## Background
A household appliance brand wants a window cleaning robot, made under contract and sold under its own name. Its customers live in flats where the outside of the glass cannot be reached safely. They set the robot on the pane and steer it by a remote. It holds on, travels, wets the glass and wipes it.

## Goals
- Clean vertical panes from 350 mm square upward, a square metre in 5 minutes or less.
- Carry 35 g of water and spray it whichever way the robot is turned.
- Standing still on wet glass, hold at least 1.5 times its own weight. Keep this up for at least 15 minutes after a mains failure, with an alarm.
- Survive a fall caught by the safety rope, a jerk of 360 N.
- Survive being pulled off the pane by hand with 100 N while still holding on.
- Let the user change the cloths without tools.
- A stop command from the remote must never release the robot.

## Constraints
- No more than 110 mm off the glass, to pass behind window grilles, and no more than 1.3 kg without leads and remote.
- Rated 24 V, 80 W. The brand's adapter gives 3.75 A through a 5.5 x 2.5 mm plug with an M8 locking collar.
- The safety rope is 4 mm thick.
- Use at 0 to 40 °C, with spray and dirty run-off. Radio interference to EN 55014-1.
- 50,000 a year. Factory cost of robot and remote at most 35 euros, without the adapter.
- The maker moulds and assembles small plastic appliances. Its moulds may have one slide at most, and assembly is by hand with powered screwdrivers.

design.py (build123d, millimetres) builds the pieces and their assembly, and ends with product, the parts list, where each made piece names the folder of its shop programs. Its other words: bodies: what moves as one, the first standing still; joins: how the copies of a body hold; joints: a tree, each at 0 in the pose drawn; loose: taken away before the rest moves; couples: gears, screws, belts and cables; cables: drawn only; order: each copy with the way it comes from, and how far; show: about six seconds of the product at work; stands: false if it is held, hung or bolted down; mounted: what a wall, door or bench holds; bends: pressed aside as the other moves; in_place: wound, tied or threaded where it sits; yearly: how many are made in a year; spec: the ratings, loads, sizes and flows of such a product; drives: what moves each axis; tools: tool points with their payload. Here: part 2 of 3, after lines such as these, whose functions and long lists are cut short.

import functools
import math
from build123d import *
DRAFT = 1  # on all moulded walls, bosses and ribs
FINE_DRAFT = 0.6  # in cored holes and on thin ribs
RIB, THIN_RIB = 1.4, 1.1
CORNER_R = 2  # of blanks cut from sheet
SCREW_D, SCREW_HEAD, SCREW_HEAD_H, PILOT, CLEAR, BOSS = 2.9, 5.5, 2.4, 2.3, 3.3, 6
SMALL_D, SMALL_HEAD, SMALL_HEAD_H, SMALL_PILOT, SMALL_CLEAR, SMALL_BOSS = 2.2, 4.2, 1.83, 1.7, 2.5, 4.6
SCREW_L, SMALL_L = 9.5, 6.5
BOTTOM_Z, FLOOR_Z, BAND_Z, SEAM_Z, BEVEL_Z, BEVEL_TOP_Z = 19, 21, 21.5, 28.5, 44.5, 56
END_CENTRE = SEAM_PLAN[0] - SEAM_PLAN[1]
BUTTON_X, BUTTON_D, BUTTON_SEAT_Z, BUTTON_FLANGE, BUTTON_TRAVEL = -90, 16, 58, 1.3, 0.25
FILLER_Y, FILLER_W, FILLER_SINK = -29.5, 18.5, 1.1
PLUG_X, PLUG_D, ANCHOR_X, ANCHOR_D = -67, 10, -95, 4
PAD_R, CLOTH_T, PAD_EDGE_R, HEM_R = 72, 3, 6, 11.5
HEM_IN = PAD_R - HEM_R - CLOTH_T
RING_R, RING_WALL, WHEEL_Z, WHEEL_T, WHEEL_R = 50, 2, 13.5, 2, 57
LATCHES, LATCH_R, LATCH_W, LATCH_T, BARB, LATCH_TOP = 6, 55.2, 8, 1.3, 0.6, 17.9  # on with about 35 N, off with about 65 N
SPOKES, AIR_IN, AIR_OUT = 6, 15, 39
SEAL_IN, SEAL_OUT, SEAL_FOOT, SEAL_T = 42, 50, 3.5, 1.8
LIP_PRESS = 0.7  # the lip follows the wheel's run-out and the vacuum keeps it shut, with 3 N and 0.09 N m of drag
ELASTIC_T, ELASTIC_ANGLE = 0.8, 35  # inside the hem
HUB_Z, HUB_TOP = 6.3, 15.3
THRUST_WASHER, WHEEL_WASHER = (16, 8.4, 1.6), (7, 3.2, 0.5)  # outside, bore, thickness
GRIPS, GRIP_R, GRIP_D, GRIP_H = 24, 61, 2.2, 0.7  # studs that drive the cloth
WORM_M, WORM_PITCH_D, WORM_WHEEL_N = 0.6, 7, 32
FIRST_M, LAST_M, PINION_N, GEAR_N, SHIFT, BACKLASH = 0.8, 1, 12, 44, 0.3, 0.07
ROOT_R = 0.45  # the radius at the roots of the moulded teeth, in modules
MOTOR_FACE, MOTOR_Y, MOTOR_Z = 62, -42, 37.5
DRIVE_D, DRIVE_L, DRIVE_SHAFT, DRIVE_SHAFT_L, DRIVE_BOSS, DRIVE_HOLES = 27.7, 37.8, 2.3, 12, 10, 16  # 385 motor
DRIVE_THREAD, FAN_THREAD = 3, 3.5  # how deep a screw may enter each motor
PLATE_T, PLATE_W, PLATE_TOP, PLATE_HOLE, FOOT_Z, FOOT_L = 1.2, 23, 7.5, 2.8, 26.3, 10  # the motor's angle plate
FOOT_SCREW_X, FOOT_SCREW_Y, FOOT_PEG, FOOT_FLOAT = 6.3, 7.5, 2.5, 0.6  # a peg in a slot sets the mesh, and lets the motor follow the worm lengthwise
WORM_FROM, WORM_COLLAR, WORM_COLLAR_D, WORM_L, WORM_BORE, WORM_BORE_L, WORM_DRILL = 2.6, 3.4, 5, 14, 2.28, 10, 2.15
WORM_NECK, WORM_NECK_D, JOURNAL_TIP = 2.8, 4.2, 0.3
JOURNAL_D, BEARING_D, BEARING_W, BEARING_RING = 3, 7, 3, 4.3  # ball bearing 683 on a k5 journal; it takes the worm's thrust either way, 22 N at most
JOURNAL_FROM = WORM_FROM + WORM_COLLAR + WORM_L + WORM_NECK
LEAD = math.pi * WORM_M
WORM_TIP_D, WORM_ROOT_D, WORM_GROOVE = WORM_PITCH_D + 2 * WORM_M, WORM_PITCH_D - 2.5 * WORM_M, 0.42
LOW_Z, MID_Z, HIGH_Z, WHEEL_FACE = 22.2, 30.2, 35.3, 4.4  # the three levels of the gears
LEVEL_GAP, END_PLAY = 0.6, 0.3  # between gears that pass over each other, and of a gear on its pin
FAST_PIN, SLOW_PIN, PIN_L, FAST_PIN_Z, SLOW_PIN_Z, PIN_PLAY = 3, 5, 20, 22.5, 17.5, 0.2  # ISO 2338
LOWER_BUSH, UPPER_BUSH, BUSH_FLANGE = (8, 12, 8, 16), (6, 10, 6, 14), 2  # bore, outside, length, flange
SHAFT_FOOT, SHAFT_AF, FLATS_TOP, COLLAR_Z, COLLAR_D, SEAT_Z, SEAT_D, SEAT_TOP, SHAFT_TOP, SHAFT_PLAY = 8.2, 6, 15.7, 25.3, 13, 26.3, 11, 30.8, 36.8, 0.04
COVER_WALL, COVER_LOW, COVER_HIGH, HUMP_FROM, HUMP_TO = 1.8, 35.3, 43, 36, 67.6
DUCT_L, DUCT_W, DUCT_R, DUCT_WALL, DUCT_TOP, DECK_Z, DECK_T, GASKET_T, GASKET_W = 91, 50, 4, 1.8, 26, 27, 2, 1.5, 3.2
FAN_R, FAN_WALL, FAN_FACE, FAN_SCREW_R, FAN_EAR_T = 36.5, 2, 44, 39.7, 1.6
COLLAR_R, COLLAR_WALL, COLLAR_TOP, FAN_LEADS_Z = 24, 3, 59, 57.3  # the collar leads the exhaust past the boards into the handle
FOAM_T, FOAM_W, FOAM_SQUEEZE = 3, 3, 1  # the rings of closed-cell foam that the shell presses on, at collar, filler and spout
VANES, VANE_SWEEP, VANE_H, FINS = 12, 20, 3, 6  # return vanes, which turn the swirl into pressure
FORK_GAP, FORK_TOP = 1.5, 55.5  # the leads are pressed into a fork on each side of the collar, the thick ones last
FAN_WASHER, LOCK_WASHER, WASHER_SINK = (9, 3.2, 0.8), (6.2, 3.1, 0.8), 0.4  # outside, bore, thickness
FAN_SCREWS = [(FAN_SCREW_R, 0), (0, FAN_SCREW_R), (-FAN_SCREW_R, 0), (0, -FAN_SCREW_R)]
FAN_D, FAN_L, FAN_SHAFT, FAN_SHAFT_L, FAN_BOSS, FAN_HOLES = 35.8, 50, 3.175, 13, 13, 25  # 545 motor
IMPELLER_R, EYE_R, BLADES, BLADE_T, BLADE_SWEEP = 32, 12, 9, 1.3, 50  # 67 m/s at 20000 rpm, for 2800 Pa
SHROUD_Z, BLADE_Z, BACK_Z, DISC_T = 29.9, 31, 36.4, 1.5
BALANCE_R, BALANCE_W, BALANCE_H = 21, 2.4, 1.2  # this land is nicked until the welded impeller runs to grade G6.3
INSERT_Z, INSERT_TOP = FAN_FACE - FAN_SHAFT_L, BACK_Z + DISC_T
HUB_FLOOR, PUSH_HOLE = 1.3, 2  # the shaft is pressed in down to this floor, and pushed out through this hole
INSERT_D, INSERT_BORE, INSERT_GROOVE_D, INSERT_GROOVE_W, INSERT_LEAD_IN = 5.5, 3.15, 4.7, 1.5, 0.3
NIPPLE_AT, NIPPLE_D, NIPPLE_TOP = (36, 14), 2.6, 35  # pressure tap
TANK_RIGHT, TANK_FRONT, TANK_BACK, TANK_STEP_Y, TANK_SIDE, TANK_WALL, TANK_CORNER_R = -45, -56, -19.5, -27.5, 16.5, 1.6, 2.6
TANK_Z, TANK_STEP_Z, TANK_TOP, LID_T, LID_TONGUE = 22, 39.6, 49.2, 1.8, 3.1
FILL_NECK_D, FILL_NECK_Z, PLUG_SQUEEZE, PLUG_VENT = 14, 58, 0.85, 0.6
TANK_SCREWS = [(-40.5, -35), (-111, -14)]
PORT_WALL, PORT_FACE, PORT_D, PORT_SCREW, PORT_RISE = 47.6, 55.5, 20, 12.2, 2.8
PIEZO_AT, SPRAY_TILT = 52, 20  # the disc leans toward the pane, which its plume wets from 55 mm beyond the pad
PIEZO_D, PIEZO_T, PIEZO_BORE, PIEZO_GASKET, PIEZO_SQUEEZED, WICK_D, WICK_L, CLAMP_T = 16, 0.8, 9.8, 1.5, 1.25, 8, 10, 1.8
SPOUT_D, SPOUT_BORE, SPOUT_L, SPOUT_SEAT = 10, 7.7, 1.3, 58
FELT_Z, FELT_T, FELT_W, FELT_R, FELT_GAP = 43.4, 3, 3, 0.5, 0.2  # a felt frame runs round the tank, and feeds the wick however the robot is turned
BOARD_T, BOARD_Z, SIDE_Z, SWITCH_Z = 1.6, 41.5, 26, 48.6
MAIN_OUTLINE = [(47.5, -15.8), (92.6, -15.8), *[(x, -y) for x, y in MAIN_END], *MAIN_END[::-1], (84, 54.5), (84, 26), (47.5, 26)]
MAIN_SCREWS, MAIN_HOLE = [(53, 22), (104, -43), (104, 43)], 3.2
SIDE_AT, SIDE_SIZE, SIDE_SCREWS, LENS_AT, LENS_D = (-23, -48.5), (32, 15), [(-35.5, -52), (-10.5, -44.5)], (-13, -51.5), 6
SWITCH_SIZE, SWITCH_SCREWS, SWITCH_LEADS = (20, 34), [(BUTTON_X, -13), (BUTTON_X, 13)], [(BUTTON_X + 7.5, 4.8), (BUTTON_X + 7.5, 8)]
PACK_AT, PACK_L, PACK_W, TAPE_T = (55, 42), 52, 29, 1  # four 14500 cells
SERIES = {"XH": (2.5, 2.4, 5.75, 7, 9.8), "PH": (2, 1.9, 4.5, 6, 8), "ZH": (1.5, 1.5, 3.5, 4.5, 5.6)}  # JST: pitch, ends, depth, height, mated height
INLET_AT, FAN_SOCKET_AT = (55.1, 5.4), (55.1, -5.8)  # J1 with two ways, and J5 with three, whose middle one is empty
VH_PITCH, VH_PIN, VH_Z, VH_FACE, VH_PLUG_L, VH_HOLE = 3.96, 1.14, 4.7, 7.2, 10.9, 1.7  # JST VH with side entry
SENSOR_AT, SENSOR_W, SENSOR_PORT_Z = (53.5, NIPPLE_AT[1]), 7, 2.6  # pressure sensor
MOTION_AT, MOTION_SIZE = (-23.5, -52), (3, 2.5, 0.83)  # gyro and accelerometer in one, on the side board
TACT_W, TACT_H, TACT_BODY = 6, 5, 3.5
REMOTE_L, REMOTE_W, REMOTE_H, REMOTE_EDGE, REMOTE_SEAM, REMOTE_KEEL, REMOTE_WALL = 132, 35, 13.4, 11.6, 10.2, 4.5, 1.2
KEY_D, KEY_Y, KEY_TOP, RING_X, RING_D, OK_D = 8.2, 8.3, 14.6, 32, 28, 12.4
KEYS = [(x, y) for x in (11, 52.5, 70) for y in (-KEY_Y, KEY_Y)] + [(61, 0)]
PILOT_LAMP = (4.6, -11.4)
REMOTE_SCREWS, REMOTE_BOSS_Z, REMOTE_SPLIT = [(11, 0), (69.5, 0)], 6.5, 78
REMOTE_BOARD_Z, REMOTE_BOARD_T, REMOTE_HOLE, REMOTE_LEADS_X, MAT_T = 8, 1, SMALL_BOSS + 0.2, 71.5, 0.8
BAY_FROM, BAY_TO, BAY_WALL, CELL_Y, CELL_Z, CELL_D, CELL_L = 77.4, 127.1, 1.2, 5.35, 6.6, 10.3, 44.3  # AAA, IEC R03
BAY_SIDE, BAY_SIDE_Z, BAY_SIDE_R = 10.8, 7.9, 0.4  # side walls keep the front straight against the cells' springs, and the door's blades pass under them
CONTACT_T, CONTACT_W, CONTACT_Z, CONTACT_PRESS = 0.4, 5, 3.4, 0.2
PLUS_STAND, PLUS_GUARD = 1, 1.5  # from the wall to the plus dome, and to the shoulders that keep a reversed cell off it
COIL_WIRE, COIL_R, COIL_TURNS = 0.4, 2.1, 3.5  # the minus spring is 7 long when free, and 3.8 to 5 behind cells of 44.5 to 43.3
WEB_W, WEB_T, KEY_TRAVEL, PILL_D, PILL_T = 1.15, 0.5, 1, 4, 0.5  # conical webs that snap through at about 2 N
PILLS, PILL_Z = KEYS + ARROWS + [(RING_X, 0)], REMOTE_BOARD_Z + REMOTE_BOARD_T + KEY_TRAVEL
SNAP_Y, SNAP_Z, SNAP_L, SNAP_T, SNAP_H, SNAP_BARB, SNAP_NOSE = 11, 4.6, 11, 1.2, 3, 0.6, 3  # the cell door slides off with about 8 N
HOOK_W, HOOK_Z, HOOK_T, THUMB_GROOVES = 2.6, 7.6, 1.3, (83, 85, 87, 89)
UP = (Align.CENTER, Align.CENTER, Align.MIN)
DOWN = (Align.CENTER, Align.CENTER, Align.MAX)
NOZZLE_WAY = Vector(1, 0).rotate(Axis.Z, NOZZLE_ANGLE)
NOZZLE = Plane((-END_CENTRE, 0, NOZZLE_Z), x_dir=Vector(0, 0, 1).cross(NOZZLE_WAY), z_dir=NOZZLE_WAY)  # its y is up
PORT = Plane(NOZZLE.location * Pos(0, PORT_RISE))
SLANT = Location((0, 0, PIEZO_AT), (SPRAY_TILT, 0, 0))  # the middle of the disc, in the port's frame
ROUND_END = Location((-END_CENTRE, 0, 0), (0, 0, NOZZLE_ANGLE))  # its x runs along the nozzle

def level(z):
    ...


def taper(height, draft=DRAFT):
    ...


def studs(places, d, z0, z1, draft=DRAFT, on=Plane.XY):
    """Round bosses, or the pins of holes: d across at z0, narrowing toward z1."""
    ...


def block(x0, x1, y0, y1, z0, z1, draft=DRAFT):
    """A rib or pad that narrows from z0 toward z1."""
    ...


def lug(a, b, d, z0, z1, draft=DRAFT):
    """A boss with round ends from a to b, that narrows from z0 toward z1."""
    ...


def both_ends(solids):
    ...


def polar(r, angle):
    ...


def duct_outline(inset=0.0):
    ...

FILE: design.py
def fan_ears():
    with BuildSketch() as ears:
        for turn in (0, 90):
            SlotCenterToCenter(2 * FAN_SCREW_R, 9.4, rotation=turn)
        with Locations(*FAN_SCREWS):
            Circle(CLEAR / 2, mode=Mode.SUBTRACT)
    return ears.sketch


def make_duct_cover():
    top, centre = DECK_Z + DECK_T, [(0, 0)]
    with BuildPart() as cover:
        with BuildSketch(level(DECK_Z)):
            add(duct_outline((DUCT_WALL - GASKET_W) / 2))
            Circle(FAN_R)
            add(fan_ears())
        extrude(amount=DECK_T)
        with BuildSketch(level(top)):
            Circle(FAN_R - FAN_WALL - 0.15)
            Circle(FAN_R - FAN_WALL - 0.15 - RIB, mode=Mode.SUBTRACT)
        extrude(amount=1.2)  # pilot of the fan housing
        with BuildSketch(level(DECK_Z)):
            add(duct_outline((DUCT_WALL + GASKET_W) / 2 + 0.1))
            add(duct_outline((DUCT_WALL + GASKET_W) / 2 + 0.1 + THIN_RIB), mode=Mode.SUBTRACT)
            Rectangle(DUCT_L, BOSS + 2, mode=Mode.SUBTRACT)
        extrude(amount=-GASKET_T)  # pilot of the gasket
        add(studs(FAN_SCREWS[1::2], 9, DECK_Z, DECK_Z - 1.5) + studs([NIPPLE_AT], NIPPLE_D + 0.2, top, NIPPLE_TOP))
        add(studs(FAN_SCREWS[1::2], BOSS + 0.3, DECK_Z - 2, DECK_Z) + studs([NIPPLE_AT], 1.2, DECK_Z - 1, NIPPLE_TOP + 1, FINE_DRAFT), mode=Mode.SUBTRACT)
        add(studs(FAN_SCREWS, CLEAR, DECK_Z - 1, top + 1, 0) + studs(centre, 2 * EYE_R + 3.4, DECK_Z - 1, top + 1, 0), mode=Mode.SUBTRACT)
    return cover.part


def swept(inner, outer, sweep, bow, thickness, count):
    """Blades or vanes that run outward and clockwise, and are so much of their sweep round at half their length."""
    with BuildSketch() as blade:
        with BuildLine():
            path = ThreePointArc(polar(inner, 0), polar((inner + outer) / 2, -bow * sweep), polar(outer, -sweep))
        SlotArc(path, thickness)
    return [Rot(0, 0, k * 360 / count) * blade.face() for k in range(count)]


def make_fan_housing():
    foot, ceiling, centre, outside = DECK_Z + DECK_T, FAN_FACE - FAN_WALL, [(0, 0)], COLLAR_R + COLLAR_WALL
    screws, fins = [(s * FAN_HOLES / 2, 0) for s in (-1, 1)], [(k + 0.5) * 360 / FINS for k in range(FINS)]
    with BuildPart() as room:
        add(studs(centre, 2 * (FAN_R - FAN_WALL), foot, ceiling))
        fillet(room.edges().group_by(Axis.Z)[-1], 2.5)
        for face in swept(COLLAR_R + 0.8, FAN_R - 1, VANE_SWEEP, 0.25, BLADE_T, VANES):
            extrude(Pos(0, 0, ceiling) * face, VANE_H, dir=(0, 0, -1), taper=DRAFT, mode=Mode.SUBTRACT)
    with BuildPart() as housing:
        add(studs(centre, 2 * FAN_R, foot, FAN_FACE))
        fillet(housing.edges().group_by(Axis.Z)[-1], 2.5 + FAN_WALL)
        extrude(Pos(0, 0, foot) * fan_ears(), FAN_EAR_T)
        add(room.part, mode=Mode.SUBTRACT)
        add(studs(centre, 2 * outside, FAN_FACE, COLLAR_TOP, FINE_DRAFT))
        add(studs(centre, 2 * COLLAR_R + 0.4, COLLAR_TOP + 1, FAN_FACE, FINE_DRAFT), mode=Mode.SUBTRACT)
        add(block(-outside - 3, 3 - COLLAR_R, -1.7, 1.7, COLLAR_TOP + 1, FAN_LEADS_Z - 0.9), mode=Mode.SUBTRACT)  # notch that the motor's leads fill
        with BuildSketch(level(FAN_FACE)):
            Circle(COLLAR_R - 0.4)
            Circle(FAN_D / 2 + 0.8, mode=Mode.SUBTRACT)
            with PolarLocations(0, FINS // 2, fins[0], 180):
                Rectangle(2 * COLLAR_R, 5, mode=Mode.SUBTRACT)  # spokes between the exhaust openings
            Circle(FAN_BOSS / 2 + 0.05)
            with Locations(*screws):
                Circle(1.7)
        extrude(amount=-FAN_WALL, mode=Mode.SUBTRACT)
        add(studs(screws, FAN_WASHER[0] + 0.3, ceiling, ceiling + WASHER_SINK, 0), mode=Mode.SUBTRACT)
        for turn in fins:  # they brace the spokes, and their tips centre the exhaust gasket
            add([Rot(0, 0, turn) * block(FAN_D / 2 + 0.6, end, -0.8, 0.8, FAN_FACE - 0.5, top, FINE_DRAFT) for end, top in ((COLLAR_R + 1, COLLAR_TOP), (COLLAR_R + 0.1, COLLAR_TOP + 1))])
        add(both_ends([block(-3, 3, outside + FORK_GAP, outside + FORK_GAP + 1.8, FAN_FACE - 0.5, FORK_TOP, FINE_DRAFT)]))
    return housing.part


def foam_ring(bore):
    return flat_ring(bore + 2 * FOAM_W, bore, FOAM_T)


def make_exhaust_gasket():
    return foam_ring(2 * COLLAR_R)


def blades(thickness):
    """They run out to the rim."""
    rim = Face(Wire.make_circle(IMPELLER_R))
    return [(face & rim).face() for face in swept(EYE_R + 1.2, IMPELLER_R + 1.5, BLADE_SWEEP, 0.62, thickness, BLADES)]


def impeller_insert():
    """The outside of the brass hub: two knurled lands and a groove, which lock it in the moulding."""
    with BuildPart() as insert:
        add(studs([(0, 0)], INSERT_D, INSERT_Z, INSERT_TOP, 0))
        add(Pos(0, 0, (INSERT_Z + INSERT_TOP - INSERT_GROOVE_W) / 2) * flat_ring(2 * INSERT_D, INSERT_GROOVE_D, INSERT_GROOVE_W), mode=Mode.SUBTRACT)
    return insert.part


def make_impeller_hub():
    with BuildPart() as hub:
        add(impeller_insert())
        add(studs([(0, 0)], INSERT_BORE, INSERT_Z, INSERT_TOP, 0), mode=Mode.SUBTRACT)
        add(studs([(0, 0)], INSERT_BORE + 2 * INSERT_LEAD_IN, INSERT_TOP, INSERT_TOP - INSERT_LEAD_IN, 45), mode=Mode.SUBTRACT)
    return hub.part


def make_impeller():
    centre = [(0, 0)]
    with BuildPart() as impeller:
        for face in blades(BLADE_T + 2 * taper(BACK_Z - BLADE_Z, FINE_DRAFT)):
            extrude(Pos(0, 0, BACK_Z) * face, BACK_Z - BLADE_Z, dir=(0, 0, -1), taper=FINE_DRAFT)
        with Locations((0, 0, BACK_Z)):
            Cylinder(IMPELLER_R, DISC_T, align=UP)
        add(Pos(0, 0, INSERT_TOP) * flat_ring(2 * BALANCE_R + BALANCE_W, 2 * BALANCE_R - BALANCE_W, BALANCE_H))
        add(studs(centre, 2 * INSERT_D + 0.3, BACK_Z, INSERT_Z - HUB_FLOOR, 1.5))
        add([impeller_insert(), *studs(centre, PUSH_HOLE, INSERT_Z, INSERT_Z - HUB_FLOOR, 0)], mode=Mode.SUBTRACT)
    return impeller.part


def make_impeller_shroud():
    with BuildPart() as shroud:
        with Locations((0, 0, SHROUD_Z)):
            Cylinder(IMPELLER_R, DISC_T, align=UP)
        add(studs([(0, 0)], 2 * EYE_R + 2.4, SHROUD_Z, DECK_Z + 0.5))
        add(studs([(0, 0)], 2 * EYE_R - 0.15, DECK_Z, SHROUD_Z + DISC_T + 0.1), mode=Mode.SUBTRACT)
        for face in blades(BLADE_T):
            extrude(Pos(0, 0, BLADE_Z) * face, 1, dir=(0, 0, 1), mode=Mode.SUBTRACT)  # grooves without play, which centre it on the blades for welding
    return shroud.part


# Gear train


def teeth(module, count, shift=0.0, root_r=ROOT_R):
    """An involute gear of 20 degrees with rounded roots, and a tooth on +X."""
    pressure = math.radians(20)
    pitch = module * count / 2
    base, tip, root = pitch * math.cos(pressure), pitch + module * (1 + shift), pitch - module * (1.25 - shift)
    half = (module * (math.pi / 2 + 2 * shift * math.tan(pressure)) - BACKLASH) / (2 * pitch)

    def flank(r):
        roll = math.acos(min(base / r, 1))
        return math.degrees(half + math.tan(pressure) - pressure - math.tan(roll) + roll)

    rounding = root_r * module
    centre = root + rounding
    blend = math.hypot(base, math.sqrt(centre**2 - base**2) - rounding) if centre > base else math.sqrt(centre**2 - rounding**2)  # where the rounding meets the flank
    foot = flank(centre) + math.degrees(rounding / centre)
    start, step, edges = max(base, blend), 360 / count, []
    radii = (start, (start + tip) / 2, tip)
    for k in range(count):
        for s in (-1, 1):
            face = [polar(r, k * step + s * flank(r)) for r in radii]
            low = polar(blend, k * step + s * flank(blend))
            edges.append(Edge.make_three_point_arc(*face))
            edges += [Edge.make_line(low, face[0])] if blend < base else []
            edges += [Edge.make_tangent_arc(polar(root, k * step + s * foot), polar(1, k * step + s * (foot - 90)), low)] if rounding else []
        edges.append(Edge.make_line(*(polar(tip, k * step + s * flank(tip)) for s in (-1, 1))))
        edges.append(Edge.make_line(polar(root, k * step + foot), polar(root, (k + 1) * step - foot)))
    return Face(Wire(edges))


def make_output_gear():
    centre, rim = [(0, 0)], LAST_M * GEAR_N - 8
    with BuildPart() as gear:
        extrude(Pos(0, 0, LOW_Z) * teeth(LAST_M, GEAR_N, -SHIFT), MID_Z - LOW_Z - LEVEL_GAP)
        add(studs(centre, rim, LOW_Z - 0.3, SEAT_Z) + studs(centre, rim, MID_Z, SEAT_Z + 2), mode=Mode.SUBTRACT)
        add(studs(centre, SEAT_D + 5.5, SEAT_Z + 1, SEAT_TOP))
        add(studs(centre, SEAT_D - 0.08, SEAT_Z - 1, SEAT_TOP + 1, 0), mode=Mode.SUBTRACT)
    return gear.part


def make_cluster_gear():
    centre, top = [(0, 0)], HIGH_Z - LEVEL_GAP
    with BuildPart() as gear:
        extrude(Pos(0, 0, LOW_Z) * teeth(LAST_M, PINION_N, SHIFT), MID_Z - LOW_Z)
        extrude(Pos(0, 0, MID_Z) * teeth(FIRST_M, GEAR_N, -SHIFT), top - MID_Z)
        add(studs(centre, FIRST_M * GEAR_N - 7, top + 1, MID_Z + 2), mode=Mode.SUBTRACT)
        add(studs(centre, SLOW_PIN + 4.2, MID_Z + 1, COVER_LOW - END_PLAY))
        add(studs(centre, SLOW_PIN + PIN_PLAY, LOW_Z - 1, COVER_LOW, 0), mode=Mode.SUBTRACT)
    return gear.part


def make_worm_wheel():
    centre, top = [(0, 0)], HIGH_Z + WHEEL_FACE
    twist = math.degrees(WHEEL_FACE * (WORM_M / WORM_PITCH_D) / (WORM_M * WORM_WHEEL_N / 2))  # the teeth lean at the worm's lead angle
    rim = teeth(WORM_M, WORM_WHEEL_N, root_r=0).outer_wire()  # the hob rounds these roots itself
    with BuildPart() as wheel:
        add(Solid.make_loft([Location((0, 0, z), (0, 0, turn)) * rim for z, turn in ((HIGH_Z, -twist / 2), (top, twist / 2))], ruled=True))
        extrude(Pos(0, 0, MID_Z - 0.2) * teeth(FIRST_M, PINION_N, SHIFT), HIGH_Z - MID_Z + 0.2)
        add(studs(centre, WORM_M * WORM_WHEEL_N - 5, top + 1, HIGH_Z + 2), mode=Mode.SUBTRACT)
        add(studs(centre, FAST_PIN + 3.6, HIGH_Z + 1, top))
        add(studs(centre, FAST_PIN + PIN_PLAY, MID_Z - 1, top + 1, 0), mode=Mode.SUBTRACT)
    return wheel.part


def make_worm():
    """One start, right hand; z = 0 is the face of its motor."""
    start = WORM_FROM + WORM_COLLAR
    root, over = WORM_ROOT_D / 2, WORM_TIP_D / 2 + 0.2
    mouth = WORM_GROOVE / 2 + taper(over - root, 20)
    section = Face(Wire.make_polygon([(root, 0, -WORM_GROOVE / 2), (over, 0, -mouth), (over, 0, mouth), (root, 0, WORM_GROOVE / 2)]))
    turn = Solid.sweep(section, Wire([Edge.make_helix(LEAD, LEAD, WORM_PITCH_D / 2)]), is_frenet=True)
    with BuildPart() as worm:
        with Locations((0, 0, start)):
            Cylinder(WORM_TIP_D / 2, WORM_L, align=UP, rotation=(0, 0, 90))
        for k in range(int(start / LEAD) - 1, int((start + WORM_L) / LEAD) + 2):
            add(Pos(0, 0, k * LEAD) * turn, mode=Mode.SUBTRACT, clean=False)
        with Locations((0, 0, JOURNAL_FROM)):
            Cylinder(WORM_NECK_D / 2, WORM_NECK + 1, align=DOWN)
            Cylinder(JOURNAL_D / 2, BEARING_W, align=UP)
        add(studs([(0, 0)], JOURNAL_D, JOURNAL_FROM + BEARING_W, JOURNAL_FROM + BEARING_W + JOURNAL_TIP, 45))
        with Locations((0, 0, WORM_FROM)):
            Cylinder(WORM_COLLAR_D / 2, WORM_COLLAR + 1, align=UP)
            Cylinder(WORM_BORE / 2, WORM_BORE_L, align=UP, mode=Mode.SUBTRACT)
            Cylinder(WORM_DRILL / 2, WORM_BORE_L + 0.6, align=UP, mode=Mode.SUBTRACT)
            Cone(WORM_BORE / 2 + 0.3, WORM_BORE / 2, 0.3, align=UP, mode=Mode.SUBTRACT)
    return worm.part


SHAFT_PROFILE = [(LOWER_BUSH[0] - SHAFT_PLAY - 1, SHAFT_FOOT), (LOWER_BUSH[0] - SHAFT_PLAY, SHAFT_FOOT + 0.5), (LOWER_BUSH[0] - SHAFT_PLAY, COLLAR_Z), (COLLAR_D, COLLAR_Z), (COLLAR_D, SEAT_Z), (SEAT_D, SEAT_Z),
                 (SEAT_D, SEAT_TOP - 0.4), (SEAT_D - 0.8, SEAT_TOP), (UPPER_BUSH[0] - SHAFT_PLAY, SEAT_TOP), (UPPER_BUSH[0] - SHAFT_PLAY, SHAFT_TOP - 0.5), (UPPER_BUSH[0] - SHAFT_PLAY - 1, SHAFT_TOP)]  # diameter, z
SHAFT_THREAD, SHAFT_DRILL = 8, 11  # M3, depths


def make_output_shaft():
    with BuildPart() as shaft:
        with BuildSketch(Plane.XZ):
            Polygon((0, SHAFT_FOOT), *[(d / 2, z) for d, z in SHAFT_PROFILE], (0, SHAFT_TOP), align=None)
        revolve(axis=Axis.Z)
        with Locations(*[(0, s * (SHAFT_AF / 2 + 2), FLATS_TOP) for s in (-1, 1)]):
            Box(12, 4, 12, align=DOWN, mode=Mode.SUBTRACT)  # flats that drive the wheel
        with Locations((0, 0, SHAFT_FOOT)):
            Cylinder(1.5, SHAFT_THREAD, align=UP, mode=Mode.SUBTRACT)
            Cylinder(1.25, SHAFT_DRILL, align=UP, mode=Mode.SUBTRACT)
    return shaft.part


def make_motor_plate():
    """In the motor's frame: y is up. Its foot is bent forward, under the worm."""
    sole = FOOT_Z - MOTOR_Z
    with BuildPart() as plate:
        with BuildSketch(Plane.ZY) as section:
            Polygon((0, PLATE_TOP), (0, sole), (FOOT_L, sole), (FOOT_L, sole + PLATE_T), (PLATE_T, sole + PLATE_T), (PLATE_T, PLATE_TOP), align=None)
            for corner, radius in (((0, sole), 2 * PLATE_T), ((PLATE_T, sole + PLATE_T), PLATE_T)):
                fillet(section.vertices().sort_by_distance(corner)[0], radius)
        extrude(amount=PLATE_W / 2, both=True)
        fillet(plate.faces().sort_by(Axis.Y)[-1].edges().filter_by(Axis.Z) + plate.faces().sort_by(Axis.Z)[-1].edges().filter_by(Axis.Y), CORNER_R)
        with BuildSketch():
            Circle(DRIVE_BOSS / 2 + 0.05)
            with GridLocations(DRIVE_HOLES, 0, 2, 1):
                Circle(PLATE_HOLE / 2)
        extrude(amount=PLATE_T, mode=Mode.SUBTRACT)
        with BuildSketch(Plane.XZ.offset(-sole)), Locations((0, FOOT_SCREW_X)):
            SlotCenterToCenter(FOOT_FLOAT, FOOT_PEG + 0.05, rotation=90)
            with GridLocations(2 * FOOT_SCREW_Y, 0, 2, 1):
                Circle(PLATE_HOLE / 2)
        extrude(amount=-PLATE_T, mode=Mode.SUBTRACT)
    return plate.part


# Pads


def make_wheel():
    centre, top = [(0, 0)], WHEEL_Z + WHEEL_T
    with BuildPart() as wheel:
        with BuildSketch(level(WHEEL_Z)):
            Circle(WHEEL_R)
            with PolarLocations(LATCH_R + 2.8, LATCHES):
                Rectangle(6, LATCH_W + 0.4, mode=Mode.SUBTRACT)  # notches that drive the ring by its latches
            with BuildSketch(mode=Mode.SUBTRACT) as openings:
                Circle(AIR_OUT)
                Circle(AIR_IN, mode=Mode.SUBTRACT)
                with PolarLocations(0, SPOKES // 2):
                    Rectangle(2 * WHEEL_R, 8, mode=Mode.SUBTRACT)
                fillet(openings.vertices(), 2)
        extrude(amount=WHEEL_T)
        add(studs(centre, 2 * RING_R - 0.3, WHEEL_Z, WHEEL_Z - 5))
        add(studs(centre, 2 * RING_R - 4, WHEEL_Z - 6, WHEEL_Z), mode=Mode.SUBTRACT)
        add([Rot(0, 0, k * 360 / SPOKES) * block(5, RING_R - 1, -0.8, 0.8, WHEEL_Z, WHEEL_Z - 4.5) for k in range(SPOKES)])
        add(studs(centre, 13.5, WHEEL_Z, HUB_Z))
        add(studs(centre, THRUST_WASHER[0] + 0.6, top + 0.1, HUB_TOP), mode=Mode.SUBTRACT)
        with BuildSketch(level(SHAFT_FOOT)):
            Circle(LOWER_BUSH[0] / 2 + 0.03)
            Rectangle(12, SHAFT_AF + 0.1, mode=Mode.INTERSECT)
        extrude(amount=HUB_TOP - SHAFT_FOOT, mode=Mode.SUBTRACT)
        add(studs(centre, 3.4, HUB_Z - 1, SHAFT_FOOT + 1, 0), mode=Mode.SUBTRACT)
    return wheel.part


def make_cloth_ring():
    """Its foot is whole, since the cloth under it seals the vacuum."""
    foot = CLOTH_T + RING_WALL
    edge, catch, tip = PAD_R - CLOTH_T, WHEEL_Z + WHEEL_T, LATCH_R - 0.2 - BARB
    lean = taper(catch - CLOTH_T, FINE_DRAFT)
    with BuildPart() as latch:
        with BuildSketch(Plane.XZ):
            Polygon((LATCH_R + lean, CLOTH_T), (LATCH_R + LATCH_T + 2 * lean, CLOTH_T), (LATCH_R + LATCH_T, LATCH_TOP), (LATCH_R + 0.15, LATCH_TOP),
                    (tip, catch + BARB + 0.2), (tip, catch + BARB), (LATCH_R, catch - 0.2), align=None)  # a lead-in of 30 degrees, and a ramp of 45 that lets go
        extrude(amount=LATCH_W, both=True)
        add(block(RING_R, edge, -LATCH_W / 2 - 0.1, LATCH_W / 2 + 0.1, CLOTH_T, LATCH_TOP + 1, FINE_DRAFT), mode=Mode.INTERSECT)
    with BuildPart() as rib:
        add(block(HEM_IN + 0.5, edge - 1.5, -0.8, 0.8, foot - 1, 16))
        with Locations((0, 0, PAD_EDGE_R)):
            Torus(PAD_R - HEM_R, HEM_R - CLOTH_T - ELASTIC_T, mode=Mode.INTERSECT, rotation=(0, 0, 90))
    with BuildPart() as ring:
        with BuildSketch(Plane.XZ):
            with BuildLine():
                heel = CenterArc((PAD_R - PAD_EDGE_R, PAD_EDGE_R), PAD_EDGE_R - CLOTH_T, -90, 90)
                Polyline(heel @ 1, (edge - 0.6, 9), (edge - 2.1, 9), (edge - 2.6, foot), (RING_R + RING_WALL + 0.1, foot), (RING_R + RING_WALL - 0.1, WHEEL_Z),
                         (RING_R + 0.1, WHEEL_Z), (RING_R - 0.1, CLOTH_T), heel @ 0)
            make_face()
        revolve(axis=Axis.Z)
        with PolarLocations(0, LATCHES):
            add(latch.part)
        with PolarLocations(0, 2 * LATCHES, 15):
            add(rib.part)  # ribs that fill the hem
        add(studs([polar(GRIP_R, k * 360 / GRIPS) for k in range(GRIPS)], GRIP_D, CLOTH_T, CLOTH_T - GRIP_H, 30))
    return ring.part


def flat_ring(outside, inside, thickness):
    with BuildPart() as ring:
        with BuildSketch():
            Circle(outside / 2)
            Circle(inside / 2, mode=Mode.SUBTRACT)
        extrude(amount=thickness)
    return ring.part


def make_wheel_seal():
    """Drawn free, with its lip in the wheel's face."""
    heel, sole, tip = SEAL_IN + SEAL_FOOT, BOTTOM_Z - SEAL_T, WHEEL_Z + WHEEL_T - LIP_PRESS
    with BuildPart() as seal:
        with BuildSketch(Plane.XZ):
            Polygon((SEAL_IN, BOTTOM_Z), (SEAL_IN, sole), (heel - 0.8, sole), (SEAL_OUT - 0.4, tip), (SEAL_OUT, tip + 0.8), (heel, sole + 0.6), (heel, BOTTOM_Z), align=None)
        revolve(axis=Axis.Z)
    return seal.part


# Spray


def tank_corners(inset, back):
    """Its slanted side stands square to the nozzle."""
    port = Vector(-END_CENTRE, 0) + NOZZLE_WAY * (PORT_WALL - inset)
    along = NOZZLE.x_dir
    front, tip = port + along * ((TANK_FRONT + inset - port.Y) / along.Y), port - along * (TANK_SIDE - inset)
    rear = tip + NOZZLE_WAY * ((back - inset - tip.Y) / NOZZLE_WAY.Y)
    return [(TANK_RIGHT - inset, TANK_FRONT + inset), (TANK_RIGHT - inset, back - inset), *[(p.X, p.Y) for p in (rear, tip, front)]]


def tank_outline(inset, back):
    with BuildSketch() as outline:
        Polygon(*tank_corners(inset, back), align=None)
        fillet(outline.vertices(), TANK_CORNER_R - inset)
    return outline.sketch


def tank_body(wall):
    with BuildPart() as body:
        extrude(Pos(0, 0, TANK_TOP) * tank_outline(wall, TANK_BACK), TANK_TOP - TANK_Z - wall, dir=(0, 0, -1), taper=FINE_DRAFT)
        add(block(-130, -30, TANK_STEP_Y - wall - 0.2, 0, TANK_Z - 1, TANK_STEP_Z + wall, FINE_DRAFT), mode=Mode.SUBTRACT)  # it steps over the gear cover
    return body.part


def behind_disc(offset):
    """All that lies behind a plane, parallel to the disc and so far from its middle. In the port's frame."""
    return SLANT * block(-40, 40, -40, 40, offset, offset - 40, 0)


def port_bay():
    """The tank's room follows the slant of the disc's seat, so that the wall stays even."""
    half = PORT_D / 2 - TANK_WALL
    bay = ROUND_END * block(PORT_WALL - 4, PORT_FACE, -half, half, TANK_TOP, TANK_STEP_Z + TANK_WALL + 0.3)
    return bay & PORT.location * behind_disc(-PIEZO_T / 2 - PIEZO_SQUEEZED - TANK_WALL)


def make_tank():
    centre, screws, root = [(0, 0)], [(-PORT_SCREW, 0), (PORT_SCREW, 0)], PORT_WALL - 0.8
    with BuildPart() as seat:
        add(studs(centre, PIEZO_D + 0.6, PORT_FACE + 1, root - 1, FINE_DRAFT) + [block(-1.6, 1.6, -PORT_D, -5, PORT_FACE + 1, PORT_WALL)])  # with a notch for the disc's leads
        add(behind_disc(-PIEZO_T / 2 - PIEZO_SQUEEZED), mode=Mode.SUBTRACT)
    with BuildPart() as room:
        add([tank_body(TANK_WALL), port_bay()])
        reach = TANK_WALL + FELT_W - 0.3
        for x in (-78, -55):  # ribs under the felt
            add([block(x - THIN_RIB / 2 - 0.2, x + THIN_RIB / 2 + 0.2, *ends, TANK_Z, FELT_Z, FINE_DRAFT) for ends in ((TANK_FRONT, TANK_FRONT + reach), (TANK_BACK - reach, TANK_BACK))], mode=Mode.SUBTRACT)
    with BuildPart() as tank:
        add(tank_body(0))
        add(studs(centre, PORT_D, root, PORT_FACE, on=PORT) + studs(screws, SMALL_BOSS + 0.8, root, PORT_FACE, on=PORT))
        add(PORT.location * block(-PORT_D / 2, PORT_D / 2, 0, PORT_D, root, PORT_FACE))
        split(bisect_by=level(TANK_TOP), keep=Keep.BOTTOM)
        add([room.part, PORT.location * seat.part], mode=Mode.SUBTRACT)
        add(studs(screws, SMALL_PILOT + 0.05, PORT_FACE + 0.1, PORT_WALL + 0.3, FINE_DRAFT, PORT) + studs(centre, WICK_D, PORT_FACE, PORT_WALL - 4, 0, PORT), mode=Mode.SUBTRACT)
    return tank.part


def make_tank_felt():
    with BuildPart() as felt:
        with BuildSketch() as outline:
            add(tank_outline(TANK_WALL + FELT_GAP, TANK_BACK))
            Polygon(*tank_corners(TANK_WALL + FELT_GAP + FELT_W, TANK_BACK), align=None, mode=Mode.SUBTRACT)
            fillet(outline.face().inner_wires()[0].vertices(), FELT_R)
        extrude(amount=FELT_T)
    return felt.part

def make_tank_lid():
    plug = [(PLUG_X, FILLER_Y)]
    with BuildPart() as lid:
        with BuildSketch(level(TANK_TOP)):
            add(tank_outline(0, TANK_BACK))
            with Locations(ROUND_END * Pos(PORT_WALL, 0)):
                RectangleRounded(12, PORT_D - 0.4, 1)  # over the port
            for ear, root in zip(TANK_SCREWS, ((-50, TANK_SCREWS[0][1]), (-106, -25))):
                SlotCenterPoint((Vector(ear) + Vector(root)) / 2, ear, 7.5)
        extrude(amount=LID_T)
        with BuildSketch(level(TANK_TOP)):
            add(tank_outline(TANK_WALL + 0.1, TANK_BACK))
            offset(tank_outline(TANK_WALL + 0.1, TANK_BACK), -1.1, kind=Kind.INTERSECTION, mode=Mode.SUBTRACT)
        extrude(amount=-LID_TONGUE)  # tongue that locates it for welding, and holds the felt down
        add(studs(plug, FILL_NECK_D, TANK_TOP + LID_T, FILL_NECK_Z))
        add(studs(plug, PLUG_D, FILL_NECK_Z, FILL_NECK_Z - 0.9, 30), mode=Mode.SUBTRACT)  # lead-in for the plug
        add(studs(plug, PLUG_D - PLUG_SQUEEZE, FILL_NECK_Z + 0.1, TANK_TOP - 1) + studs(TANK_SCREWS, CLEAR, TANK_TOP - 1, TANK_TOP + 3, 0), mode=Mode.SUBTRACT)
    return lid.part


def spout_way():
    """The plume's way through the clamp: it narrows from the disc to a bore that is smaller than the shell's."""
    mouth = SPOUT_SEAT + SPOUT_L
    ends = [Wire.make_circle(d / 2, Plane((0, y, z))) for d, y, z in ((PIEZO_BORE + 0.4, -0.3, PIEZO_AT - 2), (SPOUT_BORE - 1, 0.3 - PORT_RISE, mouth))]
    return Solid.make_loft(ends, ruled=True) + studs([(0, -PORT_RISE)], SPOUT_BORE + 0.2, PIEZO_AT - 3, mouth, FINE_DRAFT)


def make_atomiser_clamp():
    """In the port's frame."""
    spout = [(0, -PORT_RISE)]
    with BuildPart() as clamp:
        with BuildSketch(level(PORT_FACE)):
            Circle(PORT_D / 2)
            SlotCenterToCenter(2 * PORT_SCREW, 6)
            with Locations((0, PORT_D / 2 + PIEZO_D / 2 - 0.8)):
                Rectangle(PORT_D, PORT_D, mode=Mode.SUBTRACT)  # room for the shell's bevel
            with GridLocations(2 * PORT_SCREW, 0, 2, 1):
                Circle(SMALL_CLEAR / 2, mode=Mode.SUBTRACT)
        extrude(amount=CLAMP_T)
        add(studs([(0, 0)], PIEZO_D + 0.2, PORT_FACE, PIEZO_AT - 3, FINE_DRAFT) + studs(spout, SPOUT_D + 2 * FOAM_W, PORT_FACE, SPOUT_SEAT, 0) + studs(spout, SPOUT_D, SPOUT_SEAT, SPOUT_SEAT + SPOUT_L))
        add([behind_disc(PIEZO_T / 2 + PIEZO_SQUEEZED), spout_way()], mode=Mode.SUBTRACT)
    return clamp.part


def make_spout_gasket():
    return foam_ring(SPOUT_D)


def make_filler_gasket():
    return foam_ring(FILL_NECK_D)


def make_atomiser_gasket():
    return flat_ring(PIEZO_D, PIEZO_BORE, PIEZO_GASKET)


# Boards, and the lens under the second receiver


def bare_board(corners, holes, hole_d, thickness=BOARD_T):
    with BuildPart() as board:
        with BuildSketch() as outline:
            Polygon(*corners, align=None)
            fillet(outline.vertices(), 1)
            with Locations(*holes):
                Circle(hole_d / 2, mode=Mode.SUBTRACT)
        extrude(amount=thickness)
    return board.part


def rectangle(centre, size):
    return [(centre[0] + s * size[0] / 2, centre[1] + t * size[1] / 2) for s, t in ((-1, -1), (1, -1), (1, 1), (-1, 1))]


SIDE_OUTLINE, SWITCH_OUTLINE = rectangle(SIDE_AT, SIDE_SIZE), rectangle((BUTTON_X, 0), SWITCH_SIZE)
REMOTE_OUTLINE = rectangle((39, 0), (73, 30.4))


def make_main_board():
    with BuildPart() as board:
        add(bare_board(MAIN_OUTLINE, MAIN_SCREWS, MAIN_HOLE))
        for place, ways in ((INLET_AT, 2), (FAN_SOCKET_AT, 3)):
            with Locations(place), GridLocations(0, VH_PITCH, 1, ways):
                Hole(VH_HOLE / 2)
    return board.part


def make_side_board():
    return bare_board(SIDE_OUTLINE, SIDE_SCREWS, SMALL_CLEAR)


def make_switch_board():
    return bare_board(SWITCH_OUTLINE, SWITCH_SCREWS, SMALL_CLEAR)


def make_remote_board():
    return bare_board(REMOTE_OUTLINE, REMOTE_SCREWS, REMOTE_HOLE, REMOTE_BOARD_T)


def make_lower_lens():
    with BuildPart() as lens:
        Cylinder(LENS_D / 2 + 1.2, 1, align=UP)
        Cylinder(LENS_D / 2, FLOOR_Z - BOTTOM_Z, align=DOWN)
        add(studs([(0, 0)], LENS_D - 2.4, 1.1, -0.8), mode=Mode.SUBTRACT)
    return lens.part


def make_battery_tape():
    with BuildPart() as tape:
        with BuildSketch():
            RectangleRounded(PACK_L - 8, PACK_W / 2, CORNER_R)
        extrude(amount=TAPE_T)
    return tape.part


# Remote


def remote_belly(wall, x0, x1):
    """The rounded back: a narrow flat between two arcs, with its ends drafted."""
    radius = ((REMOTE_W / 2 - REMOTE_KEEL) ** 2 + REMOTE_SEAM**2) / (2 * REMOTE_SEAM)
    with BuildPart() as belly:
        with BuildSketch(Plane.YZ.offset(x0)), Locations((0, radius)):
            SlotCenterToCenter(2 * REMOTE_KEEL, 2 * (radius - wall))
        extrude(amount=x1 - x0)
        add(block(x0, x1, -REMOTE_W, REMOTE_W, REMOTE_SEAM, -1, FINE_DRAFT), mode=Mode.INTERSECT)
    return belly.part


def remote_face(wall):
    """The gently crowned front."""
    half = REMOTE_W / 2
    with BuildPart() as face:
        with BuildSketch(Plane.YZ):
            with BuildLine():
                arc = ThreePointArc((-half, REMOTE_EDGE - wall), (0, REMOTE_H - wall), (half, REMOTE_EDGE - wall))
                Polyline(arc @ 1, (half, REMOTE_SEAM), (-half, REMOTE_SEAM), arc @ 0)
            make_face()
        extrude(amount=REMOTE_L)
        add(block(wall, REMOTE_L - wall, wall - half, half - wall, REMOTE_SEAM, REMOTE_H + 1), mode=Mode.INTERSECT)
    return face.part


def hook_eye(reach):
    """The opening in the bay's rear wall that takes the door's hook."""
    return block(BAY_TO - 0.2, BAY_TO + reach, -HOOK_W / 2 - 0.1, HOOK_W / 2 + 0.1, HOOK_Z - 0.05, HOOK_Z + HOOK_T + 0.2, 0)


def make_remote_front():
    ceiling, outside = REMOTE_H - 0.9, BAY_SIDE + THIN_RIB
    with BuildPart() as front:
        add(remote_face(0))
        add(remote_face(REMOTE_WALL), mode=Mode.SUBTRACT)
        add([block(BAY_FROM - BAY_WALL / 2, BAY_TO + BAY_WALL / 2, y, y + THIN_RIB, ceiling, BAY_SIDE_Z, FINE_DRAFT) for y in (-outside, BAY_SIDE)])  # side walls of the cell bay
        fillet(front.edges(Select.NEW).filter_by(lambda edge: edge.length > BAY_TO - BAY_FROM), BAY_SIDE_R)
        add(studs(REMOTE_SCREWS, SMALL_BOSS, ceiling, REMOTE_BOSS_Z))
        add(studs(REMOTE_SCREWS, REMOTE_HOLE + 1, ceiling, REMOTE_BOARD_Z + REMOTE_BOARD_T + 0.8 * MAT_T))  # shoulders that hold mat and board down
        for x in (BAY_FROM - BAY_WALL, BAY_TO):
            add(block(x - 0.1, x + BAY_WALL + 0.1, -10.2, 10.2, ceiling, CONTACT_Z, FINE_DRAFT))  # walls of the cell bay
            add(block(x - 0.1, x + BAY_WALL + 0.1, -outside, outside, ceiling, BAY_SIDE_Z, FINE_DRAFT))
        for s, wall in ((-1, BAY_FROM), (1, BAY_TO)):  # at each plus end
            for y in (s * CELL_Y + side * (CONTACT_W / 2 + 0.8) for side in (-1, 1)):
                add(block(*sorted((wall + s * 0.5, wall - s * (PLUS_GUARD + 0.05))), y - 0.6, y + 0.6, ceiling - 0.3, CONTACT_Z + 0.2, FINE_DRAFT))
            with BuildSketch(level(REMOTE_SEAM)):
                with Locations((wall - s * 8, s * CELL_Y), (wall - s * 8, -s * CELL_Y)):
                    Rectangle(1, 4)
                with Locations((wall - s * 8, s * CELL_Y)):
                    Rectangle(4, 1)
            extrude(amount=REMOTE_H - REMOTE_WALL - REMOTE_SEAM + 0.05, mode=Mode.SUBTRACT)  # the signs of the poles, sunk into the ceiling
        add(hook_eye(BAY_WALL + 1), mode=Mode.SUBTRACT)
        add(studs(REMOTE_SCREWS, SMALL_PILOT + 0.05, REMOTE_BOSS_Z - 0.1, REMOTE_BOSS_Z + 5.9, FINE_DRAFT), mode=Mode.SUBTRACT)
        with BuildSketch(level(REMOTE_SEAM)):
            with Locations(*KEYS):
                Circle(KEY_D / 2 + 0.2)
            with Locations((RING_X, 0)):
                Circle(RING_D / 2 + 0.2)
            with Locations(PILOT_LAMP):
                Circle(0.6)
        extrude(amount=4, mode=Mode.SUBTRACT)
    return front.part


def make_remote_back():
    tip = REMOTE_SPLIT - SNAP_L
    with BuildPart() as room:
        add(remote_belly(REMOTE_WALL, REMOTE_WALL, REMOTE_SPLIT + 5))
        for s in (-1, 1):  # ribs under the board; the last catches the door's barb, whose blade rides on the ledge
            for x, y in ((20, 10.5), (44, 10.5), (62, 10.5), (tip + SNAP_NOSE + 0.5, SNAP_Y + SNAP_T + 0.05)):
                add(block(x - 0.6, x + 0.6, *sorted((s * y, s * 18)), 0, REMOTE_BOARD_Z, FINE_DRAFT), mode=Mode.SUBTRACT)
            add(block(tip, REMOTE_SPLIT + 1, *sorted((s * (SNAP_Y - 0.5), s * 18)), 0, SNAP_Z - 0.05, FINE_DRAFT), mode=Mode.SUBTRACT)
    with BuildPart() as back:
        add(remote_belly(0, 0, REMOTE_SPLIT))
        add(room.part, mode=Mode.SUBTRACT)
        add(studs(REMOTE_SCREWS, SMALL_HEAD + 2.6, REMOTE_WALL - 0.3, REMOTE_BOSS_Z))
        add(studs(REMOTE_SCREWS, SMALL_HEAD + 0.5, -0.1, REMOTE_BOSS_Z - 1.3) + studs(REMOTE_SCREWS, SMALL_CLEAR, 0, REMOTE_BOSS_Z + 1, 0), mode=Mode.SUBTRACT)
        add(block(-1, 3, -2.2, 2.2, REMOTE_SEAM + 1, REMOTE_BOARD_Z - 4.2, 3), mode=Mode.SUBTRACT)  # opening for the infrared lamp
    return back.part


def hook_window():
    """The room under the door's hook, through which the mould forms it."""
    return block(BAY_TO - 0.1, BAY_TO + BAY_WALL + 0.8, -HOOK_W / 2 - 0.15, HOOK_W / 2 + 0.15, -1, HOOK_Z, FINE_DRAFT)


def make_battery_cover():
    """It slides on from the tail: two blades snap behind ribs of the back, and a hook enters the front."""
    tip, root, out = REMOTE_SPLIT - SNAP_L, REMOTE_SPLIT + 0.3, SNAP_Y + SNAP_T
    catch, crest = tip + SNAP_NOSE, out + SNAP_BARB + 0.1
    with BuildPart() as blade:
        add([block(root, root + length, SNAP_Y, SNAP_Y + width, 1, SNAP_Z + SNAP_H, FINE_DRAFT) for length, width in ((4, SNAP_T + 0.15), (1.3, 8))])
        add(remote_belly(REMOTE_WALL / 2, tip, REMOTE_L), mode=Mode.INTERSECT)
        with BuildSketch(level(SNAP_Z)):
            Polygon((tip, SNAP_Y), (root + 0.5, SNAP_Y), (root + 0.5, out), (catch, out), (catch - 0.6, crest), (catch - 1.1, crest), (tip, out - 0.2), align=None)  # in at 25 degrees, out at 50
        extrude(amount=SNAP_H)
        mirror(about=Plane.XZ)
    with BuildPart() as cover:
        add(remote_belly(0, REMOTE_SPLIT + 0.1, REMOTE_L))
        add(remote_belly(REMOTE_WALL, REMOTE_SPLIT - 5, REMOTE_L - REMOTE_WALL), mode=Mode.SUBTRACT)
        add(blade.part)
        add(block(BAY_TO, REMOTE_L - REMOTE_WALL / 2, -HOOK_W / 2 - 0.05, HOOK_W / 2 + 0.05, REMOTE_WALL / 2, HOOK_Z + HOOK_T, FINE_DRAFT))
        add(hook_window(), mode=Mode.SUBTRACT)
        add([lug((x, -REMOTE_KEEL), (x, REMOTE_KEEL), 1.1, -0.1, 0.3, 15) for x in THUMB_GROOVES], mode=Mode.SUBTRACT)
    return cover.part


def make_keymat():
    foot, ring = REMOTE_BOARD_Z + REMOTE_BOARD_T, [(RING_X, 0)]
    deck, under, hinge = foot + MAT_T, PILL_Z + PILL_T, WEB_T / math.sqrt(2)
    rise = under - deck + hinge  # the centre key stands on the ring, one web higher
    webs = ((KEYS, KEY_D, deck), (ring, RING_D, deck), (ring, OK_D, deck + rise))
    with BuildPart() as keys:
        add(studs(KEYS, KEY_D, deck, KEY_TOP) + studs(ring, RING_D, deck, KEY_TOP - 0.3))
        add(studs(ring, OK_D + 2 * WEB_W, deck + rise, KEY_TOP, -DRAFT), mode=Mode.SUBTRACT)
        add(studs(ring, OK_D, deck, KEY_TOP))
        fillet(keys.edges().filter_by(GeomType.CIRCLE).filter_by(lambda edge: edge.center().Z > REMOTE_H), 0.6)
    with BuildPart() as mat:
        with BuildSketch(level(foot)):
            with Locations((39.4, 0)):
                RectangleRounded(72.8, 31.4, 2)
            with Locations(*REMOTE_SCREWS):
                Circle(REMOTE_HOLE / 2, mode=Mode.SUBTRACT)
            with Locations((PILOT_LAMP[0] - 1, PILOT_LAMP[1])):
                SlotOverall(5.2, 3.2, mode=Mode.SUBTRACT)  # notch round the pilot lamp
        extrude(amount=MAT_T)
        add(keys.part)
        # Each key stands on a conical web
        for places, d, z in webs:
            add(studs(places, d + 2 * WEB_W, z, z + WEB_W, 45))
        for places, d, z in webs:
            hollow = d + 2 * (WEB_W - hinge)
            add(studs(places, hollow, foot - 0.1, z - hinge, 0) + studs(places, hollow, z - hinge, z - hinge + rise, 45), mode=Mode.SUBTRACT)
        add([block(0, BAY_FROM, y - 0.5, y + 0.5, foot - 0.1, foot + 0.25) for y in (-KEY_Y, KEY_Y)] + [block(KEYS[-1][0], REMOTE_SCREWS[1][0], -0.5, 0.5, foot - 0.1, foot + 0.25)], mode=Mode.SUBTRACT)  # air ways
        add(studs(PILLS, PILL_D, under + rise + 0.2, PILL_Z))  # the pills that bridge the contacts are carbon-filled inserts, here one with the mat
    return mat.part


# Bought parts


def pan_screw(d, length, head, head_h, point):
    with BuildPart() as screw:
        with BuildSketch(Plane.XZ):
            tip = (0.1 * d, 0.8 * d) if point else (0.38 * d, 0.12 * d)
            Polygon((0, -length), (tip[0], -length), (d / 2, tip[1] - length), (d / 2, 0), (head / 2, 0), (head / 2, 0.55 * head_h), (0.32 * head, head_h), (0, head_h), align=None)
        revolve(axis=Axis.Z)
        with BuildSketch(level(head_h)):
            for turn in (0, 90):
                Rectangle(0.52 * head, 0.12 * head, rotation=turn)
        extrude(amount=-0.6 * head_h, mode=Mode.SUBTRACT)
    return screw.part


def make_screw():
    return pan_screw(SCREW_D, SCREW_L, SCREW_HEAD, SCREW_HEAD_H, True)


def make_small_screw():
    return pan_screw(SMALL_D, SMALL_L, SMALL_HEAD, SMALL_HEAD_H, True)


def make_wheel_screw():
    return pan_screw(3, 8, 5.6, 2.4, False)


def make_fan_motor_screw():
    with BuildPart() as screw:
        with BuildSketch(Plane.XZ):
            with BuildLine():
                dome = RadiusArc((2.85, 0.25), (1.15, 1.65), -2.9)
                Polyline(dome @ 1, (0, 1.65), (0, -6), (1.15, -6), (1.5, -5.65), (1.5, 0), (2.85, 0), dome @ 0)
            make_face()
        revolve(axis=Axis.Z)
        with BuildSketch(level(1.65)):
            RegularPolygon(1, 6, major_radius=False)
        extrude(amount=-1.1, mode=Mode.SUBTRACT)
    return screw.part


def make_fan_motor_washer():
    return flat_ring(*FAN_WASHER)


def make_lock_washer():
    """Drawn pressed flat."""
    return flat_ring(*LOCK_WASHER)


def make_bearing_inner_ring():
    return flat_ring(BEARING_RING, JOURNAL_D, BEARING_W)


def make_bearing_outer_ring():
    with BuildPart() as ring:
        add(flat_ring(BEARING_D, BEARING_D - 1.1, BEARING_W))
        add(Pos(0, 0, 0.3) * flat_ring(BEARING_D - 1, BEARING_RING + 0.1, BEARING_W - 0.6))  # balls and shields
    return ring.part


def make_drive_motor_screw():
    return pan_screw(2.5, 4, 5, 2.1, False)


def motor_can(d, length, boss, boss_h, shaft, holes, thread, depth, tabs):
    """The face is at z = 0, the can below it."""
    cap = 0.14 * length
    with BuildPart() as can:
        Cylinder(d / 2, length - cap, align=DOWN)
        fillet(can.edges().group_by(Axis.Z)[-1], 0.9)
        with Locations((0, 0, cap - length)):
            Cylinder(d / 2 - 0.5, cap, align=DOWN)
        Cylinder(boss / 2, boss_h, align=UP)
        Cylinder(shaft / 2 + 0.02, 2 * boss_h + 2, mode=Mode.SUBTRACT)
        with Locations((0, 0, -length)):
            Cylinder(boss / 2, 2.5, align=DOWN)  # rear bearing
            with GridLocations(0, 0.66 * d, 1, 2):
                Box(0.1 * d, 0.5, tabs, align=DOWN)  # terminals
            with PolarLocations(0.29 * d, 4, 45):
                Box(0.06 * d, 0.2 * d, 1.5, align=UP, mode=Mode.SUBTRACT)  # cooling slots
        with GridLocations(holes, 0, 2, 1):
            Cylinder(thread / 2, depth, align=DOWN, mode=Mode.SUBTRACT)
    return can.part


def motor_shaft(d, length, boss_h):
    with BuildPart() as shaft:
        with Locations((0, 0, length)):
            Cylinder(d / 2, length + boss_h + 0.9, align=DOWN)
        chamfer(shaft.edges().group_by(Axis.Z)[-1], 0.2)
    return shaft.part


def make_drive_motor():
    return motor_can(DRIVE_D, DRIVE_L, DRIVE_BOSS, 2, DRIVE_SHAFT, DRIVE_HOLES, 2.5, DRIVE_THREAD, 5)


def make_drive_motor_shaft():
    return motor_shaft(DRIVE_SHAFT, DRIVE_SHAFT_L, 2)


def make_fan_motor():
    return motor_can(FAN_D, FAN_L, FAN_BOSS, 4.5, FAN_SHAFT, FAN_HOLES, 3, FAN_THREAD, 3)


def make_fan_motor_shaft():
    return motor_shaft(FAN_SHAFT, FAN_SHAFT_L, 4.5)


def flanged_bush(bore, outside, length, flange):
    with BuildPart() as bush:
        Cylinder(outside / 2, length - BUSH_FLANGE, align=DOWN)
        Cylinder(flange / 2, BUSH_FLANGE, align=UP)
        Cylinder(bore / 2, 3 * length, mode=Mode.SUBTRACT)
        rims = bush.edges().filter_by(GeomType.CIRCLE).group_by(Axis.Z)
        chamfer(rims[0] + rims[-1], 0.05 * bore)
    return bush.part


def make_lower_bush():
    return flanged_bush(*LOWER_BUSH)


def make_upper_bush():
    return flanged_bush(*UPPER_BUSH)


def dowel(d):
    with BuildPart() as pin:
        Cylinder(d / 2, PIN_L, align=UP)
        chamfer(pin.edges().filter_by(GeomType.CIRCLE), 0.1 * d)
    return pin.part


def make_worm_wheel_pin():
    return dowel(FAST_PIN)


def make_cluster_pin():
    return dowel(SLOW_PIN)


def make_thrust_washer():
    return flat_ring(*THRUST_WASHER)


def make_wheel_washer():
    return flat_ring(*WHEEL_WASHER)


def make_dc_socket():
    """5.5 x 2.5 barrel; the plug's locking collar screws onto its M8 nose."""
    with BuildPart() as socket:
        Cylinder(5, 1.5, align=UP)
        Cylinder(4, 6, align=UP)
        chamfer(socket.edges().group_by(Axis.Z)[-1], 0.5)
        Cylinder(4, 7.5, align=DOWN)
        Cylinder(3.3, 10.5, align=DOWN)
        with Locations((0, 0, 6)):
            Cylinder(2.85, 10, align=DOWN, mode=Mode.SUBTRACT)
        with Locations((0, 0, 5)):
            Cylinder(1.25, 10, align=DOWN)
        with Locations((0, -2, -10), (0, 2, -10)):
            Box(2.4, 0.5, 4, align=DOWN)  # solder tags
    return socket.part


def make_socket_nut():
    with BuildPart() as nut:
        with BuildSketch():
            RegularPolygon(6.5, 6, major_radius=False)
            Circle(4, mode=Mode.SUBTRACT)
        extrude(amount=4)
    return nut.part


def make_tact_switch():
    with BuildPart() as body:
        Box(TACT_W, TACT_W, TACT_BODY, align=UP)
        with Locations((0, 0, TACT_BODY)):
            Cylinder(1.85, 2.6, mode=Mode.SUBTRACT)
        with GridLocations(7.5, 4.5, 2, 2):
            Box(1.6, 0.7, 0.3, align=UP)
    return body.part


def make_tact_plunger():
    with BuildPart() as plunger:
        with Locations((0, 0, TACT_H)):
            Cylinder(1.75, TACT_H - TACT_BODY + 0.8, align=DOWN)
        chamfer(plunger.edges().group_by(Axis.Z)[-1], 0.15)
    return plunger.part


def make_battery_pack():
    with BuildPart() as pack:
        with BuildSketch(Plane.YZ):
            with Locations((0, PACK_W / 2)):
                RectangleRounded(PACK_W, PACK_W, PACK_W / 4)
        extrude(amount=PACK_L / 2, both=True)
        fillet(pack.edges().group_by(Axis.X)[0] + pack.edges().group_by(Axis.X)[-1], 1.2)
    return pack.part


def make_atomiser_disc():
    with BuildPart() as disc:
        Cylinder(PIEZO_D / 2, PIEZO_T, align=UP)
        with Locations((0, 0, 0.2)):
            Cylinder(4, PIEZO_T, align=UP, mode=Mode.SUBTRACT)  # the piezo ring leaves the mesh free
    return disc.part


def make_wick():
    """In the port's frame, with its soft end pressed to the disc's slant."""
    with BuildPart() as wick:
        add(studs([(0, 0)], WICK_D + 0.2, PIEZO_AT - WICK_L, PORT_FACE, 0))
        add(behind_disc(-PIEZO_T / 2), mode=Mode.INTERSECT)
    return wick.part


def make_pressure_sensor():
    with BuildPart() as sensor:
        Box(SENSOR_W, SENSOR_W, 5, align=UP)
        add(studs([(0, 0)], NIPPLE_D, 0, SENSOR_W / 2 + 4.5, 0, Plane((0, 0, SENSOR_PORT_Z), z_dir=(-1, 0, 0))))
    return sensor.part


def make_motion_sensor():
    with BuildPart() as sensor:
        Box(*MOTION_SIZE, align=UP)
    return sensor.part


def jst_plug(series, ways, play=0.0):
    pitch, ends, depth, height, mated = SERIES[series]
    floor = 0.28 * height
    with BuildPart() as plug:
        with BuildSketch(level(floor)):
            Rectangle(pitch * ways + ends / 3 + play, 0.7 * depth + play)
            with Locations((0, -0.4 * depth)), GridLocations(pitch * (ways - 0.7), 0, 2, 1):
                Rectangle(pitch / 3 + play, 0.22 * depth)  # keys
        extrude(amount=mated - floor)
    return plug.part


def jst_socket(series, ways):
    pitch, ends, depth, height, _ = SERIES[series]
    with BuildPart() as socket:
        Box(pitch * ways + ends, depth, height, align=UP)
        add(jst_plug(series, ways, -0.02), mode=Mode.SUBTRACT)
    return socket.part


def vh_socket(ways):
    """Its pins rise from the board at x = 0 and point to -X."""
    with BuildPart() as socket:
        with Locations((1.6 - VH_FACE, 0)):
            Box(3.2, ways * VH_PITCH - 0.06, 8.5, align=UP)
        with GridLocations(0, VH_PITCH, 1, ways):
            with Locations((0, 0, VH_Z)):
                Box(VH_PIN, VH_PIN, VH_Z + 3, align=DOWN)
            with Locations((VH_PIN / 2, 0, VH_Z)):
                Box(15.4, VH_PIN, VH_PIN, align=(Align.MAX, Align.CENTER, Align.CENTER))
    return socket.part


def vh_plug(ways):
    with BuildPart() as plug:
        with BuildSketch(Plane.YZ.offset(-VH_FACE)), Locations((0, VH_Z)):
            Rectangle(ways * VH_PITCH - 0.06, 7)
        extrude(amount=-VH_PLUG_L)
        with Locations((-VH_FACE - 2.5, 0, VH_Z + 3.5)):
            Box(5, 3, 1.2, align=UP)
        with Locations((-VH_FACE - 2, 0, 8.6)):
            Box(11, 3, 0.9, align=UP)  # locking lever, which also keys it
        with Locations((-VH_FACE, 0, VH_Z)), GridLocations(0, VH_PITCH, 1, ways):
            Box(17, VH_PIN - 0.02, VH_PIN - 0.02, mode=Mode.SUBTRACT)
    return plug.part


def snap_on_contact(plus=None, minus=None):
    """It straddles a wall of the cell bay, whose middle is x = 0, and faces +X, with a dome at y = plus and a conical spring at y = minus."""
    half, poles = BAY_WALL / 2 + 0.03, [y for y in (plus, minus) if y is not None]
    face, fitted = half + CONTACT_T, BAY_WALL / 2 + BAY_TO - BAY_FROM - PLUS_STAND - CELL_L + CONTACT_PRESS - COIL_WIRE / 2
    with BuildPart() as contact:
        with Locations((0, sum(poles) / len(poles), CONTACT_Z)):
            Box(2 * face, max(poles) - min(poles) + CONTACT_W - 0.6, CONTACT_T, align=DOWN)
        with Locations(*[(0, y, CONTACT_Z) for y in poles]):
            with Locations((half + CONTACT_T / 2, 0)):
                Box(CONTACT_T, CONTACT_W, 5.7, align=UP)
            with Locations((-half - CONTACT_T / 2, 0)):
                Box(CONTACT_T, CONTACT_W - 0.6, 4.1, align=UP)
        if plus is not None:
            add(studs([(0, plus)], 3.6, face, BAY_WALL / 2 + PLUS_STAND, 35, Plane((0, 0, CELL_Z), x_dir=(0, 0, -1), z_dir=(1, 0, 0))))
        if minus is not None:
            with BuildLine() as coil:
                Helix((fitted - face) / COIL_TURNS, fitted - face, COIL_R, (face + 0.05, minus, CELL_Z), (1, 0, 0), -12)
            with BuildSketch(Plane(coil.line @ 0, z_dir=coil.line % 0)):
                Circle(COIL_WIRE / 2)
            sweep(is_frenet=True)
    return contact.part


def make_cell():
    with BuildPart() as cell:
        Cylinder(CELL_D / 2, CELL_L - 1.2, align=UP)
        chamfer(cell.edges().filter_by(GeomType.CIRCLE), 0.4)
        Cylinder(1.85, CELL_L, align=UP)
    return cell.part
